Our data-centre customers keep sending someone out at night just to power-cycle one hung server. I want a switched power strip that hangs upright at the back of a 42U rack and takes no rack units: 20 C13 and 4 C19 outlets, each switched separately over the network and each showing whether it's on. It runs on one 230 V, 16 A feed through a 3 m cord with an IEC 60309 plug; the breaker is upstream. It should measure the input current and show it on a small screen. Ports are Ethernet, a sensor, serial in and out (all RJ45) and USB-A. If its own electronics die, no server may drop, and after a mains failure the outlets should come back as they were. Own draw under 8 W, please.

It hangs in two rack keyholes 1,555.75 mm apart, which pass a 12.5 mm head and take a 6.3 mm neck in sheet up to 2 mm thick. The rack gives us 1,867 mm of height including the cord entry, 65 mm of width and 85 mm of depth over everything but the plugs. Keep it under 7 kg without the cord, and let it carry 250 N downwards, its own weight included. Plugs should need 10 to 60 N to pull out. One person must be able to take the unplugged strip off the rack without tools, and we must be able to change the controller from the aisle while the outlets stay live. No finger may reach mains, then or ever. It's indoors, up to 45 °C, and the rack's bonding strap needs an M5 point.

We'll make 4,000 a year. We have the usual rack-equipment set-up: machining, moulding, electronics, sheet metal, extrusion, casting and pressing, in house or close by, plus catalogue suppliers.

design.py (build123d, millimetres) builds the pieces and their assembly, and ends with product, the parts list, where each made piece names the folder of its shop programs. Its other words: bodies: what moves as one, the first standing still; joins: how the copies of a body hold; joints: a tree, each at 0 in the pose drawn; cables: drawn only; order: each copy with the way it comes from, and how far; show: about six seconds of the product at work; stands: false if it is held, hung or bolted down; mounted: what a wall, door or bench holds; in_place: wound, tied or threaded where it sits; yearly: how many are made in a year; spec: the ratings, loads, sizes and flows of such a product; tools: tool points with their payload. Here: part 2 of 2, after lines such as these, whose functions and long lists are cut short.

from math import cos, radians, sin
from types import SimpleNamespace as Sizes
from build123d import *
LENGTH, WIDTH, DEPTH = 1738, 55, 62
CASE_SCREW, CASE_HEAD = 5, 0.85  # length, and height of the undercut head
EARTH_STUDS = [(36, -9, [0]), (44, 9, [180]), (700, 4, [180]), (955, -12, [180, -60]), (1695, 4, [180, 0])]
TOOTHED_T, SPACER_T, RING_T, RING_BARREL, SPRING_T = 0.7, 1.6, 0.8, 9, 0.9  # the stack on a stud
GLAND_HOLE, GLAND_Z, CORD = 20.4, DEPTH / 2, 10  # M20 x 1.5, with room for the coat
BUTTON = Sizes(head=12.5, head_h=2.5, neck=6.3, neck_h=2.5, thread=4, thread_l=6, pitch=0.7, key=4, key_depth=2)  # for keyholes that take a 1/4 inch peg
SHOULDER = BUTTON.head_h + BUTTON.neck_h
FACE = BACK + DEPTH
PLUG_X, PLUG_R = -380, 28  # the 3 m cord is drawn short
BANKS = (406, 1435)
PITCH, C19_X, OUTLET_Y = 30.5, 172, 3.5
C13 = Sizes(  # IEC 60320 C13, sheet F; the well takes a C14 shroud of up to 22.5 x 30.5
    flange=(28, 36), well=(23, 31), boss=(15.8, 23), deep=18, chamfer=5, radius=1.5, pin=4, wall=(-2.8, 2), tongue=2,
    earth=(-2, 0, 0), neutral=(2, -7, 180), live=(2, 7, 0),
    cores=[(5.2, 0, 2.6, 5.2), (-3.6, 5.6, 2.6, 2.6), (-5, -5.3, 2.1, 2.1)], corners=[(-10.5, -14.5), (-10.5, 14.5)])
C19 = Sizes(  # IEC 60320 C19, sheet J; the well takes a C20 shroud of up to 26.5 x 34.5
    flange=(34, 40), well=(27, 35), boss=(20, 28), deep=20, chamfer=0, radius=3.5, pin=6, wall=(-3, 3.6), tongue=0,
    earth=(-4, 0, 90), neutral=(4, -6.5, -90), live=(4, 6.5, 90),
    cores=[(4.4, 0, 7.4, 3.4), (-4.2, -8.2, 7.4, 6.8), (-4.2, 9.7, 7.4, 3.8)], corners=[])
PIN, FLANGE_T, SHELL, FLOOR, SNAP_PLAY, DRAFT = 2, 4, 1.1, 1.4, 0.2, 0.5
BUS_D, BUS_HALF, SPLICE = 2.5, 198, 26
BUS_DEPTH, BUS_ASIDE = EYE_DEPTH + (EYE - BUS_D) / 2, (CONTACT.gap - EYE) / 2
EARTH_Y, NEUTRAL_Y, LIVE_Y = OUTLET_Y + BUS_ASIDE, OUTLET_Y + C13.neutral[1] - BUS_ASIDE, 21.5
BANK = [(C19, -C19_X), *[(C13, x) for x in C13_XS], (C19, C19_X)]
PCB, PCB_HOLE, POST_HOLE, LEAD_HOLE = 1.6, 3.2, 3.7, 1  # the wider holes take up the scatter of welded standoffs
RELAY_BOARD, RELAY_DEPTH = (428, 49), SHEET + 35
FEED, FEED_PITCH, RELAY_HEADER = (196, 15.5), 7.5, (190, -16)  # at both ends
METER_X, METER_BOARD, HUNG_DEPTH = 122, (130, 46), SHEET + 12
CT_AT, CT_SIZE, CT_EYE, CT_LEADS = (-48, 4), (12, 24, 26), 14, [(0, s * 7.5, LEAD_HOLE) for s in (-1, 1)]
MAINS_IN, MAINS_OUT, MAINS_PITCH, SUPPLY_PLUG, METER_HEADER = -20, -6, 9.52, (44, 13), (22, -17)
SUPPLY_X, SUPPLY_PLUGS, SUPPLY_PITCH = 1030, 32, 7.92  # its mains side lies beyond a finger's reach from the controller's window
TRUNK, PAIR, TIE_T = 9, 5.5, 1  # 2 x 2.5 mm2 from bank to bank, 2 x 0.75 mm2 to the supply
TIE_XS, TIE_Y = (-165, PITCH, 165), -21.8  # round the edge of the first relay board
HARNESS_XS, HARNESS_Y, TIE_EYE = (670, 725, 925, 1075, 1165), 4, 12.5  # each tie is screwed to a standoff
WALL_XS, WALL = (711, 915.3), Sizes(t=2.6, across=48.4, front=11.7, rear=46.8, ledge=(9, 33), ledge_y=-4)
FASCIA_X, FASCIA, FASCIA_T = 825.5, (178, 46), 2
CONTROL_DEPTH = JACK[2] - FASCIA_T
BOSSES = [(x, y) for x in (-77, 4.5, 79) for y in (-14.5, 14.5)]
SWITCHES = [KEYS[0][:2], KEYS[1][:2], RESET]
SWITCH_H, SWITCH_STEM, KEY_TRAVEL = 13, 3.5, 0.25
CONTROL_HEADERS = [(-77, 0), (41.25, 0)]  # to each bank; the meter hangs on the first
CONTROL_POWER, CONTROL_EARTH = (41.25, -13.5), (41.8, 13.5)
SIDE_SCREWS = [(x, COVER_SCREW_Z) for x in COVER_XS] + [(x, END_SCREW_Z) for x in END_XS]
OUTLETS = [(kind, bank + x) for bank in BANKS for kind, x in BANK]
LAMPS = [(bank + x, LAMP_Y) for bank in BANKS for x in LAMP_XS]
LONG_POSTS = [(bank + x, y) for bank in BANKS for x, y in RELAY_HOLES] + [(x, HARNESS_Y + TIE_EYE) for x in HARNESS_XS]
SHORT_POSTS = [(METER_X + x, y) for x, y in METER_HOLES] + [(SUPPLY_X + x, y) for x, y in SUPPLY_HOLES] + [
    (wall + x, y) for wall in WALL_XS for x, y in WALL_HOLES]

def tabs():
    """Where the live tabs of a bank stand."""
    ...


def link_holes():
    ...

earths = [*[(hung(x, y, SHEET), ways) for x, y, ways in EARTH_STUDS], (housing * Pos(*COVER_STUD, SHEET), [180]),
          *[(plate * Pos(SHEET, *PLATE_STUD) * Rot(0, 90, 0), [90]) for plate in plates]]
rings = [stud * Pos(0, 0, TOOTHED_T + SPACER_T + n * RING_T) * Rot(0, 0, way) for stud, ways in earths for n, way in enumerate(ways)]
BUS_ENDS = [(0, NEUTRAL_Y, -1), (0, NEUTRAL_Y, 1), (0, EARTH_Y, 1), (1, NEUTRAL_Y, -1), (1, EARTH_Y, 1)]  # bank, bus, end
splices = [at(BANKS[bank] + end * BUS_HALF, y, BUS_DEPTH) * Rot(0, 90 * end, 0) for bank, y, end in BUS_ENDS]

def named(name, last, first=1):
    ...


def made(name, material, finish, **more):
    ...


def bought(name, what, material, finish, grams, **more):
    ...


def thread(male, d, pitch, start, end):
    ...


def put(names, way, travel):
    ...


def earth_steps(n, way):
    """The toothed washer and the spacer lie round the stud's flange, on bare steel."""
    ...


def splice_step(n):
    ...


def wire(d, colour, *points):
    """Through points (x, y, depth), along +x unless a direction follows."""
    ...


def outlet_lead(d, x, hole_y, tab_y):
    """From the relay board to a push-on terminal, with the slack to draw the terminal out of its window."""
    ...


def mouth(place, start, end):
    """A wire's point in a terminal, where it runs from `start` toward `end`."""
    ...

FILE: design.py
def ring(n, way): return mouth(rings[n - 1], (RING_BARREL + 3, 0, 2), (RING_BARREL + 3 + way, 0, 2))
def splice(n, way): return mouth(splices[n - 1], (0, 0, 8), (0, 0, 8 + way))


FRONT, REAR, NEAR, FAR, CORD_END, BLIND_END = [0, 0, 1], [0, 0, -1], [0, -1, 0], [0, 1, 0], [-1, 0, 0], [1, 0, 0]
OUT, IN = 1, -1

outlet_joins, outlet_steps, live_parts = [], [], [f"Bus wire-{n}" for n in (2, 4, 5, 6)]  # neutral counts as live
for index, (kind, _) in enumerate(OUTLETS):
    name, n, bank = "C13" if kind is C13 else "C19", sum(k is kind for k, _ in OUTLETS[:index + 1]), index // len(BANK) + 1
    body, cap, live, terminal = f"{name} outlet-{n}", f"{name} cap-{n}", f"{name} live contact-{n}", f"Push-on terminal-{index + 1}"
    earth, neutral = named(f"{name} bus contact", 2 * n, 2 * n - 1)
    outlet_joins += [[body, "Channel-1", "snap"], [body, cap, "stake"], [terminal, live, "clamp"],
                     [earth, f"Bus wire-{2 * bank - 1}", "solder"], [neutral, f"Bus wire-{2 * bank}", "solder"]]  # threaded first, then soldered with an iron
    live_parts += [live, neutral, terminal]
    outlet_steps += [{"group": body, "steps": [{"put": [body]}, put([earth, neutral, live], REAR, 25), put(cap, REAR, 25)]},
                     put(f"@{body}", FRONT, 40)]

standoffs = named("Long standoff", len(LONG_POSTS)) + named("Short standoff", len(SHORT_POSTS))
pipes, ties = named("Light pipe", len(LAMPS)), named("Cable tie", len(TIE_XS))
channel_studs = named("Earth stud", len(EARTH_STUDS))
cover_stud, cord_stud, blind_stud = range(len(EARTH_STUDS) + 1, len(earths) + 1)
supply_parts = [f"Power supply {part}-1" for part in ("board", "coils", "capacitors", "plugs")]
ports = [*named("Serial jack", 3), "Network jack-1", "USB socket-1", "Display-1"]
tie_screws = named("Board screw", len(LONG_POSTS))[-len(HARNESS_XS):]
side_screws = named("Case screw", 2 * len(SIDE_SCREWS))

# Wiring: terminals and lanes as (x, y, depth). Thin wires end in crimped plugs, which are not drawn
CORE, THIN, SIGNAL = 3.4, 1.8, 3.5  # cores of 2.5 and 0.75 mm2, and sheathed six-core cable
ONE = BANKS[0]
meter, relay, controller = HUNG_DEPTH + PCB, RELAY_DEPTH + PCB, CONTROL_DEPTH + PCB
live_y, neutral_y, cord = -CT_AT[1], -CT_AT[1] - MAINS_PITCH, DEPTH - GLAND_Z
pair, trunk = RELAY_DEPTH + PAIR / 2, RELAY_DEPTH + PAIR + TRUNK / 2
trunk_start, trunk_end, pair_start, pair_end = HARNESS_XS[0] - 8, HARNESS_XS[-1] + 10, (186, TIE_Y, relay + PAIR / 2), HARNESS_XS[3] + 8
feeds = [(bank + end * (FEED[0] + 3), FEED[1] + FEED_PITCH / 2, relay + 5) for bank in BANKS for end in (-1, 1)]
headers = [(bank + end * RELAY_HEADER[0], RELAY_HEADER[1], relay + 6) for bank in BANKS for end in (-1, 1)]
links = [(FASCIA_X + x, y, controller + 6) for x, y in (*CONTROL_HEADERS, CONTROL_POWER, CONTROL_EARTH)]
cables = [
    {**wire(CORD, "black", (PLUG_X - 28, 0, FACE - PLUG_R), (PLUG_X, 0, FACE - PLUG_R), (-40, 0, cord), (12, 0, cord)), "finish": "black rubber"},
    wire(CORE, "brown", (12, 2, cord + 1.5), (METER_X + CT_AT[0], live_y, meter + CT_EYE), (METER_X + MAINS_IN - 3, live_y, meter + 6)),
    wire(CORE, "blue", (12, -2, cord + 1.5), (METER_X + CT_AT[0], -20, meter + 20), (METER_X + MAINS_IN - 3, neutral_y, meter + 6)),
    wire(CORE, "blue", (METER_X + MAINS_OUT + 3, neutral_y, meter + 6), (150, -6.5, 28), (178, -6.5, BUS_DEPTH), splice(1, IN)),
    wire(CORE, "brown", (METER_X + MAINS_OUT + 3, live_y, meter + 6), (155, 2, 40), feeds[0]),
    # From bank to bank
    wire(TRUNK, "grey", (trunk_start, HARNESS_Y, trunk), (trunk_end, HARNESS_Y, trunk)),
    wire(CORE, "brown", feeds[1], (trunk_start, HARNESS_Y + 2, trunk), (trunk_end, HARNESS_Y + 2, trunk), feeds[2]),
    wire(CORE, "blue", splice(2, OUT), (trunk_start, HARNESS_Y - 2, trunk), (trunk_end, HARNESS_Y - 2, trunk), splice(4, IN)),
    # From each relay to its outlet: 1.5 mm2, and 2.5 for a C19
    *[outlet_lead(CORE if kind is C19 else 3, bank + x, y, tab.position.Y)
      for bank in BANKS for (kind, _), tab, (x, y, _) in zip(BANK, tabs(), link_holes())],
    # Earth: cord, cord end plate, first bank, cover (with slack to lay it aside), second bank, blind end plate
    *[wire(CORE, "yellow green", *points) for points in (
        [(12, 0, cord - 2), (48, 0, 7), (78, -2, 5), (84, -6, 5, *NEAR), ring(1, IN)],
        [ring(2, OUT), (22, 9, 6, *CORD_END), (11, 10.5, 10, *CORD_END), (5.5, 5, 12, *NEAR), ring(9, IN)],
        [splice(3, OUT), ring(3, IN)],
        [ring(5, OUT), (972, 12, 16, *REAR), (978, -14, 24, *NEAR), (1000, -19, 50), (1060, -18, 50), ring(8, IN)],
        [splice(5, OUT), (1660, 4, 18, *FRONT), (1674, 4, 5.5), ring(6, IN)],
        [ring(7, OUT), (1722, -3, 8, *NEAR), (1727, -11, 12), ring(10, IN)])],
    wire(2.6, "yellow green", ring(4, OUT), (928, -12, 18, *REAR), (914, -12, 31, *CORD_END), (877, 14, 36, *CORD_END), (*links[3], *FRONT)),  # AWG 16, to the controller
    # The supply: fused mains, and 12 V to the controller
    wire(PAIR, "black", pair_start, (ONE + RELAY_BOARD[0] / 2, *pair_start[1:]), (trunk_start, HARNESS_Y, pair), (pair_end, HARNESS_Y, pair)),
    *[cable for colour, low, s in (("brown", "red", -1), ("blue", "black", 1)) for cable in (
        wire(THIN, colour, (METER_X + SUPPLY_PLUG[0] + s * SUPPLY_PITCH / 2, -SUPPLY_PLUG[1], meter + 16, *REAR), (pair_start[0], TIE_Y + s, pair_start[2])),
        wire(THIN, colour, (pair_end, HARNESS_Y + s, pair), (pair_end + 7, 2 + 2 * s, 34, *FRONT), (pair_end - 5, 3 * s, 30, *CORD_END),
             (SUPPLY_X + SUPPLY_PLUGS, s * SUPPLY_PITCH / 2, meter + 9.4, *FRONT)),
        wire(THIN, low, (SUPPLY_X - SUPPLY_PLUGS, 1.25 * s, meter + 6.5, *REAR), (SUPPLY_X - 55, 1.25 * s - 8, 34, *CORD_END),
             (FASCIA_X + 75, 1.25 * s - 14, 50, *CORD_END), (links[2][0], links[2][1] + 1.25 * s, links[2][2], *FRONT)))],
    # One signal bus from the meter through the first bank and the controller to the second; its slack lets the controller come out
    wire(SIGNAL, "grey", (METER_X + METER_HEADER[0], -METER_HEADER[1], meter + 6, *REAR), (175, 6, 52), (*headers[0], *FRONT)),
    wire(SIGNAL, "grey", (*headers[1], *REAR), (615, -15, 54), (680, -15, 25), (750, -12, 52), (780, -9, 41, *FRONT),
         (765, -3, 31, *CORD_END), (*links[0], *FRONT)),
    wire(SIGNAL, "grey", (*headers[2], *REAR), (1225, -15, 54, *CORD_END), (1170, -12, 25, *CORD_END), (1090, -6, 44, *CORD_END),
         (WALL_XS[1], -12, 55, *CORD_END), (860, -6, 53, *CORD_END), (838, -6, 41, *FRONT), (851, -3, 31), (*links[1], *FRONT)),
]

GLAND = "cable gland M20 x 1.5 with dome nut, cable 7 to 13 mm, nylon"
SUPPLY = "open frame power supply 230 V to 12 V, 1.25 A, 15 W, with unlike plugs for mains and output"
RING = "crimp ring terminal M4, long tongue, blue, 1.5-2.5 mm2"
PUSH_ON = "push-on crimp terminal, spring clip for a tab 4.8 x 0.8, fully insulated, blue, 1.5-2.5 mm2, 16 A"
BUTT = "crimp butt splice, insulated, yellow, step-down from 4-6 to 1.5-2.5 mm2"
SWITCH = "tactile switch 6 x 6 x 13, through-hole, 1.6 N"
PLUG = "mains plug IEC 60309 2P+E, 16 A 230 V, on a cord 3 x 2.5 mm2"
BLACK = "#1c1c1c"
product = {
    "name": "Switched Zero U rack PDU, 230 V 16 A, 20 C13 and 4 C19",
    "yearly": 4000,
    "pieces": {
        **{k: v for n in ("Channel", "Cover", "Cord end plate", "Blind end plate") for k, v in made(n, "steel DC01", f"{BLACK} paint").items()},
        **{k: v for c in ("C13", "C19") for k, v in made(f"{c} outlet", "PA6 V0", "#232323 plastic", set=True).items()},
        **{k: v for c in ("C13", "C19") for k, v in made(f"{c} cap", "PA6 V0", "#232323 plastic").items()},
        **{k: v for n in ("bus", "live") for c in ("C13", "C19") for k, v in made(f"{c} {n} contact", "phosphor bronze", "tin").items()},

        **{k: v for n in ("Relay", "Meter", "Controller") for k, v in made(f"{n} board", "FR4", "green circuit board").items()},
        **made("Mounting button", "cold-heading steel 23MnB4", "zinc steel", threads=thread(True, BUTTON.thread, BUTTON.pitch, SHOULDER + BUTTON.thread_l, SHOULDER + BUTTON.pitch)),
        **made("Bus wire", "copper", "tin"),
        **made("Liner", "PC V0", "black plastic"),
        **made("Light pipe", "PC", "clear"),
        **made("Status pipe", "PC", "clear"),
        **made("Fascia", "PC-ABS V0", "#2b2b2b plastic"),
        **made("Window wall", "PC-ABS V0", "#2b2b2b plastic"),
        **made("Scroll key", "PC-ABS V0", "#2f9e55 plastic"),
        **made("Select key", "PC-ABS V0", "#2f9e55 plastic"),
        **bought("Case screw", "undercut countersunk screw M3 x 5, head 5, cross recess", "steel", "blackened steel", 0.3, threads=thread(True, 3, 0.5, -0.9, -CASE_SCREW)),
        **bought("Long standoff", "tapped weld stud, 5 x 35, M3", "mild steel", "steel", 5.1, threads=thread(False, 3, 0.5, 35, 28.5)),
        **bought("Short standoff", "tapped weld stud, 5 x 12, M3", "mild steel", "steel", 1.6, threads=thread(False, 3, 0.5, 12, 5.5)),
        "Board screw": {"bought": "ISO7045 M3x6"},

        "Fascia screw": {"bought": "TAPPING 2.9x9.5"},
        "Cover nut": {"bought": "CLINCH M4"},
        "Bonding nut": {"bought": "CLINCH M5"},
        **bought("Bonding screw", "knurled thumb screw DIN 464 M5 x 10, zinc steel", "zinc steel", "zinc steel", 15.5, threads=thread(True, 5, 0.8, 0, -10)),
        **bought("Earth stud", "weld stud M4 x 10, ISO 13918 PT, steel 4.8, copper plated", "mild steel S235", "copper plated steel", 0.88, threads=thread(True, 4, 0.7, 2, 10)),
        "Earth nut": {"bought": "ISO4032 M4"},
        **bought("Bonding washer", "large or penny washer ISO7093 M5, 15 x 1, zinc steel", "zinc steel", "zinc steel", 1.2),
        **bought("Bonding lock washer", "toothed lock washer DIN 6798 A 5.3", "zinc steel", "zinc steel", 0.3),
        **bought("Toothed washer", "toothed lock washer DIN 6798 A 6.4", "zinc steel", "zinc steel", 0.35),
        "Spacer washer": {"bought": "ISO7089 M6"},
        "Button washer": {"bought": "ISO7089 M4"},
        **bought("Spring washer", "spring lock washer M4, DIN 127 B, 4.1 x 7.6 x 0.9", "zinc steel", "zinc steel", 0.19),
        **bought("Earth ring terminal", RING, "copper, tinned", "tin", 0.9),
        **bought("Earth ring sleeve", RING, "pvc", "blue plastic", 0.09),
        **bought("Push-on terminal", PUSH_ON, "brass, tinned", "tin", 0.7),
        **bought("Push-on sleeve", PUSH_ON, "pa66 V0", "blue plastic", 0.2),
        **bought("Splice", BUTT, "copper, tinned", "tin", 2),
        **bought("Splice sleeve", BUTT, "pa66 V0", "yellow plastic", 0.4),
        **bought("Cable tie", "cable tie 2.5 x 100, nylon, 80 N", "pa66", "natural white nylon", 0.3, flexible=True),
        **bought("Harness tie", "cable tie 3.6 x 150 with screw eye M3, nylon, 180 N", "pa66", "natural white nylon", 0.8, flexible=True),
        **bought("Gland body", GLAND, "pa6", "black plastic", 7, threads=thread(True, 20, 1.5, 0, -8) + thread(True, 21, 1.5, 7, 22)),
        **bought("Gland seal", GLAND, "rubber", "black rubber", 2),
        **bought("Gland cap", GLAND, "pa6", "black plastic", 4.5, threads=thread(False, 21, 1.5, 12, 22)),
        **bought("Gland locknut", GLAND, "pa6", "black plastic", 2, threads=thread(False, 20, 1.5, 0, 6)),
        **bought("Plug", PLUG, "pa6", "blue plastic", 110),
        **bought("Plug pins", PLUG, "brass", "brass", 25),
        **bought("Power supply board", SUPPLY, "circuit board", "green circuit board", 9.8),
        **bought("Power supply coils", SUPPLY, "ferrite and copper wire", "yellow tape", 24),
        **bought("Power supply capacitors", SUPPLY, "aluminium, sleeved", "black sleeve", 9.6),
        **bought("Power supply plugs", SUPPLY, "nylon", "white nylon", 2),
        **bought("Current transformer", "current transformer 30 A, 1000:1, 9 mm window, board pins", "ferrite and copper wire", "black plastic", 16),
        **bought("Display", "backlit LCD display module 2.2 in, SPI, 3.3 V 0.2 W, with cover glass and pin strips", "glass", "#dfe6fa plastic", 18),
        **bought("Serial jack", "RJ45 jack, upright, shielded", "pa6", "nickel", 4, inside="black plastic"),
        **bought("Network jack", "RJ45 jack with 10/100 magnetics, upright, shielded", "pa6", "nickel", 5, inside="black plastic"),
        **bought("USB socket", "USB-A socket, upright", "steel", "blackened steel", 2),
        **bought("Tactile switch", SWITCH, "pa6", "black plastic", 0.25),
        **bought("Switch stem", SWITCH, "pom", "black plastic", 0.1),
    },
    "bodies": {"frame": ["Channel-1"], "scroll": ["Scroll key-1", "Switch stem-1"], "select": ["Select key-1", "Switch stem-2"], "reset": ["Switch stem-3"]},
    "joints": [{"name": name, "type": "slide", "on": "frame", "moves": name, "at": [FASCIA_X + x, y, FACE - CONTROL_DEPTH + SWITCH_H],
                "axis": REAR, "range": [0, KEY_TRAVEL]} for name, (x, y) in zip(("scroll", "select", "reset"), SWITCHES)],
    "joins": [
        *outlet_joins,
        *[["Channel-1", n, "weld"] for n in standoffs + channel_studs],  # capacitor-discharge stud welds
        *[[f"{panel}-1", f"Earth stud-{n}", "weld"] for panel, n in (("Cover", cover_stud), ("Cord end plate", cord_stud), ("Blind end plate", blind_stud))],
        *[[f"Bus wire-{4 + n}", f"Relay board-{n}", "solder"] for n in (1, 2)],  # along its whole length
        *[[f"Splice-{n}", f"Bus wire-{2 * bank + 1 + (y == NEUTRAL_Y)}", "crimp"] for n, (bank, y, _) in enumerate(BUS_ENDS, 1)],
        *[[n, "Relay board-1", "tie"] for n in ties],
        *[[n, "Channel-1", "press"] for n in pipes + ["Bonding nut-1"]],  # the pipes by their ribs, the nuts by clinching
        *[[n, "Cover-1", "press"] for n in named("Cover nut", 2)],
        *[[n, "Channel-1", "glue"] for n in named("Liner", 2)],  # self-adhesive
        *[[n, "Controller board-1", "solder"] for n in ports + named("Tactile switch", 3)],
        ["Current transformer-1", "Meter board-1", "solder"],
        *[[part, supply_parts[0], "solder"] for part in supply_parts[1:]],
        ["Fascia-1", "Channel-1", "snap"],
        ["Status pipe-1", "Fascia-1", "press"],
        ["Scroll key-1", "Switch stem-1", "press"],
        ["Select key-1", "Switch stem-2", "press"],
    ],
    "cables": cables,
    "order": [
        {"put": ["Channel-1"]},
        put(standoffs + channel_studs, REAR, 65),  # placed by a template; the powder coat follows, here and after the other panels' studs
        put("Bonding nut-1", REAR, 65),
        *outlet_steps,
        put(pipes, FRONT, 35),
        put(named("Liner", 2), REAR, 50),
        *[step for bank in (0, 1) for step in (  # each bus comes with one splice crimped on; the first neutral gets its second before the earth lies beside it
            {"group": f"neutral {bank + 1}", "steps": [{"put": [f"Bus wire-{2 * bank + 2}"]}, splice_step(3 * bank + 1)]},
            put(f"@neutral {bank + 1}", CORD_END, 2 * BUS_HALF),
            *([] if bank else [splice_step(2)]),
            {"group": f"earth {bank + 1}", "steps": [{"put": [f"Bus wire-{2 * bank + 1}"]}, splice_step(2 * bank + 3)]},
            put(f"@earth {bank + 1}", BLIND_END, 2 * BUS_HALF))],
        *[{"group": f"relays {n}", "steps": [{"put": [f"Relay board-{n}"]}, put(f"Bus wire-{4 + n}", FRONT, 10)]} for n in (1, 2)],
        put("@relays 1", REAR, 45),
        put("@relays 2", REAR, 45),
        put(named("Push-on terminal", len(OUTLETS)) + named("Push-on sleeve", len(OUTLETS)), REAR, 40),
        {"put": ties, "in_place": "tied"},
        {"group": "meter", "steps": [{"put": ["Meter board-1"]}, put("Current transformer-1", REAR, 10)]},
        put("@meter", REAR, 60),
        put(supply_parts, REAR, 60),
        put(named("Window wall", len(WALL_XS)), REAR, 60),
        put([n for n in named("Board screw", len(standoffs)) if n not in tie_screws], REAR, 60),
        {"group": "controller", "steps": [
            {"put": ["Controller board-1"]},
            put(ports, FRONT, 10),
            put(named("Tactile switch", 3) + named("Switch stem", 3), FRONT, 25),
            put(["Scroll key-1", "Select key-1"], FRONT, 12),
            put("Fascia-1", FRONT, 25),
            put(named("Fascia screw", len(BOSSES)), REAR, 15),
            put("Status pipe-1", FRONT, 20)]},
        put("@controller", FRONT, 35),
        {"group": "cord end", "steps": [
            {"put": ["Cord end plate-1"]},
            put(f"Earth stud-{cord_stud}", BLIND_END, 20),
            *earth_steps(cord_stud, BLIND_END),
            put(["Gland body-1", "Gland seal-1", "Gland cap-1"], CORD_END, 15),  # the cap is tightened only once the cord is in
            put("Gland locknut-1", BLIND_END, 20)]},
        put("@cord end", CORD_END, 20),
        {"group": "blind end", "steps": [{"put": ["Blind end plate-1"]}, put(f"Earth stud-{blind_stud}", CORD_END, 20), *earth_steps(blind_stud, CORD_END)]},
        put("@blind end", BLIND_END, 20),
        put(side_screws[-4::2], NEAR, 10),
        put(side_screws[-3::2], FAR, 10),
        put(["Plug-1", "Plug pins-1"], CORD_END, 20),
        *[step for n in range(1, cover_stud) for step in earth_steps(n, REAR)],
        put(named("Harness tie", len(HARNESS_XS)), REAR, 30),  # their cables cover the supply and the first bank's earth stud
        put(tie_screws, REAR, 60),
        {"group": "cover", "steps": [{"put": ["Cover-1"]}, put(f"Earth stud-{cover_stud}", FRONT, 20), put(named("Cover nut", 2), FRONT, 20), *earth_steps(cover_stud, FRONT)]},
        put("@cover", REAR, 25),
        put(side_screws[:-4:2], NEAR, 10),
        put(side_screws[1:-4:2], FAR, 10),
        put(named("Case screw", len(side_screws) + 2, len(side_screws) + 1) + named("Button washer", 2), REAR, 10),
        put(named("Mounting button", 2), REAR, 10),
        put("Bonding lock washer-1", FRONT, 10),
        put("Bonding washer-1", FRONT, 10),
        put("Bonding screw-1", FRONT, 12),
    ],
    "show": [
        {"light": True, "seconds": 1},
        *[{"move": {key: to}, "seconds": 0.6} for key in ("scroll", "scroll", "select") for to in (KEY_TRAVEL, 0)],
        {"light": False, "seconds": 0.6},
        {"light": True, "seconds": 1},
    ],
    "stands": False,
    "mounted": named("Mounting button", 2),
    "spec": {
        "volts": 230, "watts": 3680, "ip": 20,  # the watts pass through to the outlets; the unit itself takes about 4
        "mates": [["C13 outlet-1", "C13"], ["C19 outlet-1", "C19"], ["Plug-1", "IEC 60309 16"], ["Network jack-1", "RJ45 jack"]],
        "swap": {"pull": FRONT, "grip": "Channel-1", "tools": False},  # its weight holds it in the keyholes, and it is lifted 12 before the pull
        "amps": {n: 16 for n in named("Bus wire", 6)},  # the earth buses are as thick as the neutral ones, but carry only a fault's current
        "live": {n: 230 for n in live_parts},
        "loads": [{"on": "Channel-1", "newtons": 250, "way": CORD_END, "at": [ONE / 4, 0, FACE]},
                  {"on": "C19 outlet-2", "newtons": 60, "way": FRONT, "at": [ONE + C19_X, OUTLET_Y, FACE + FLANGE_T]}],
    },
}
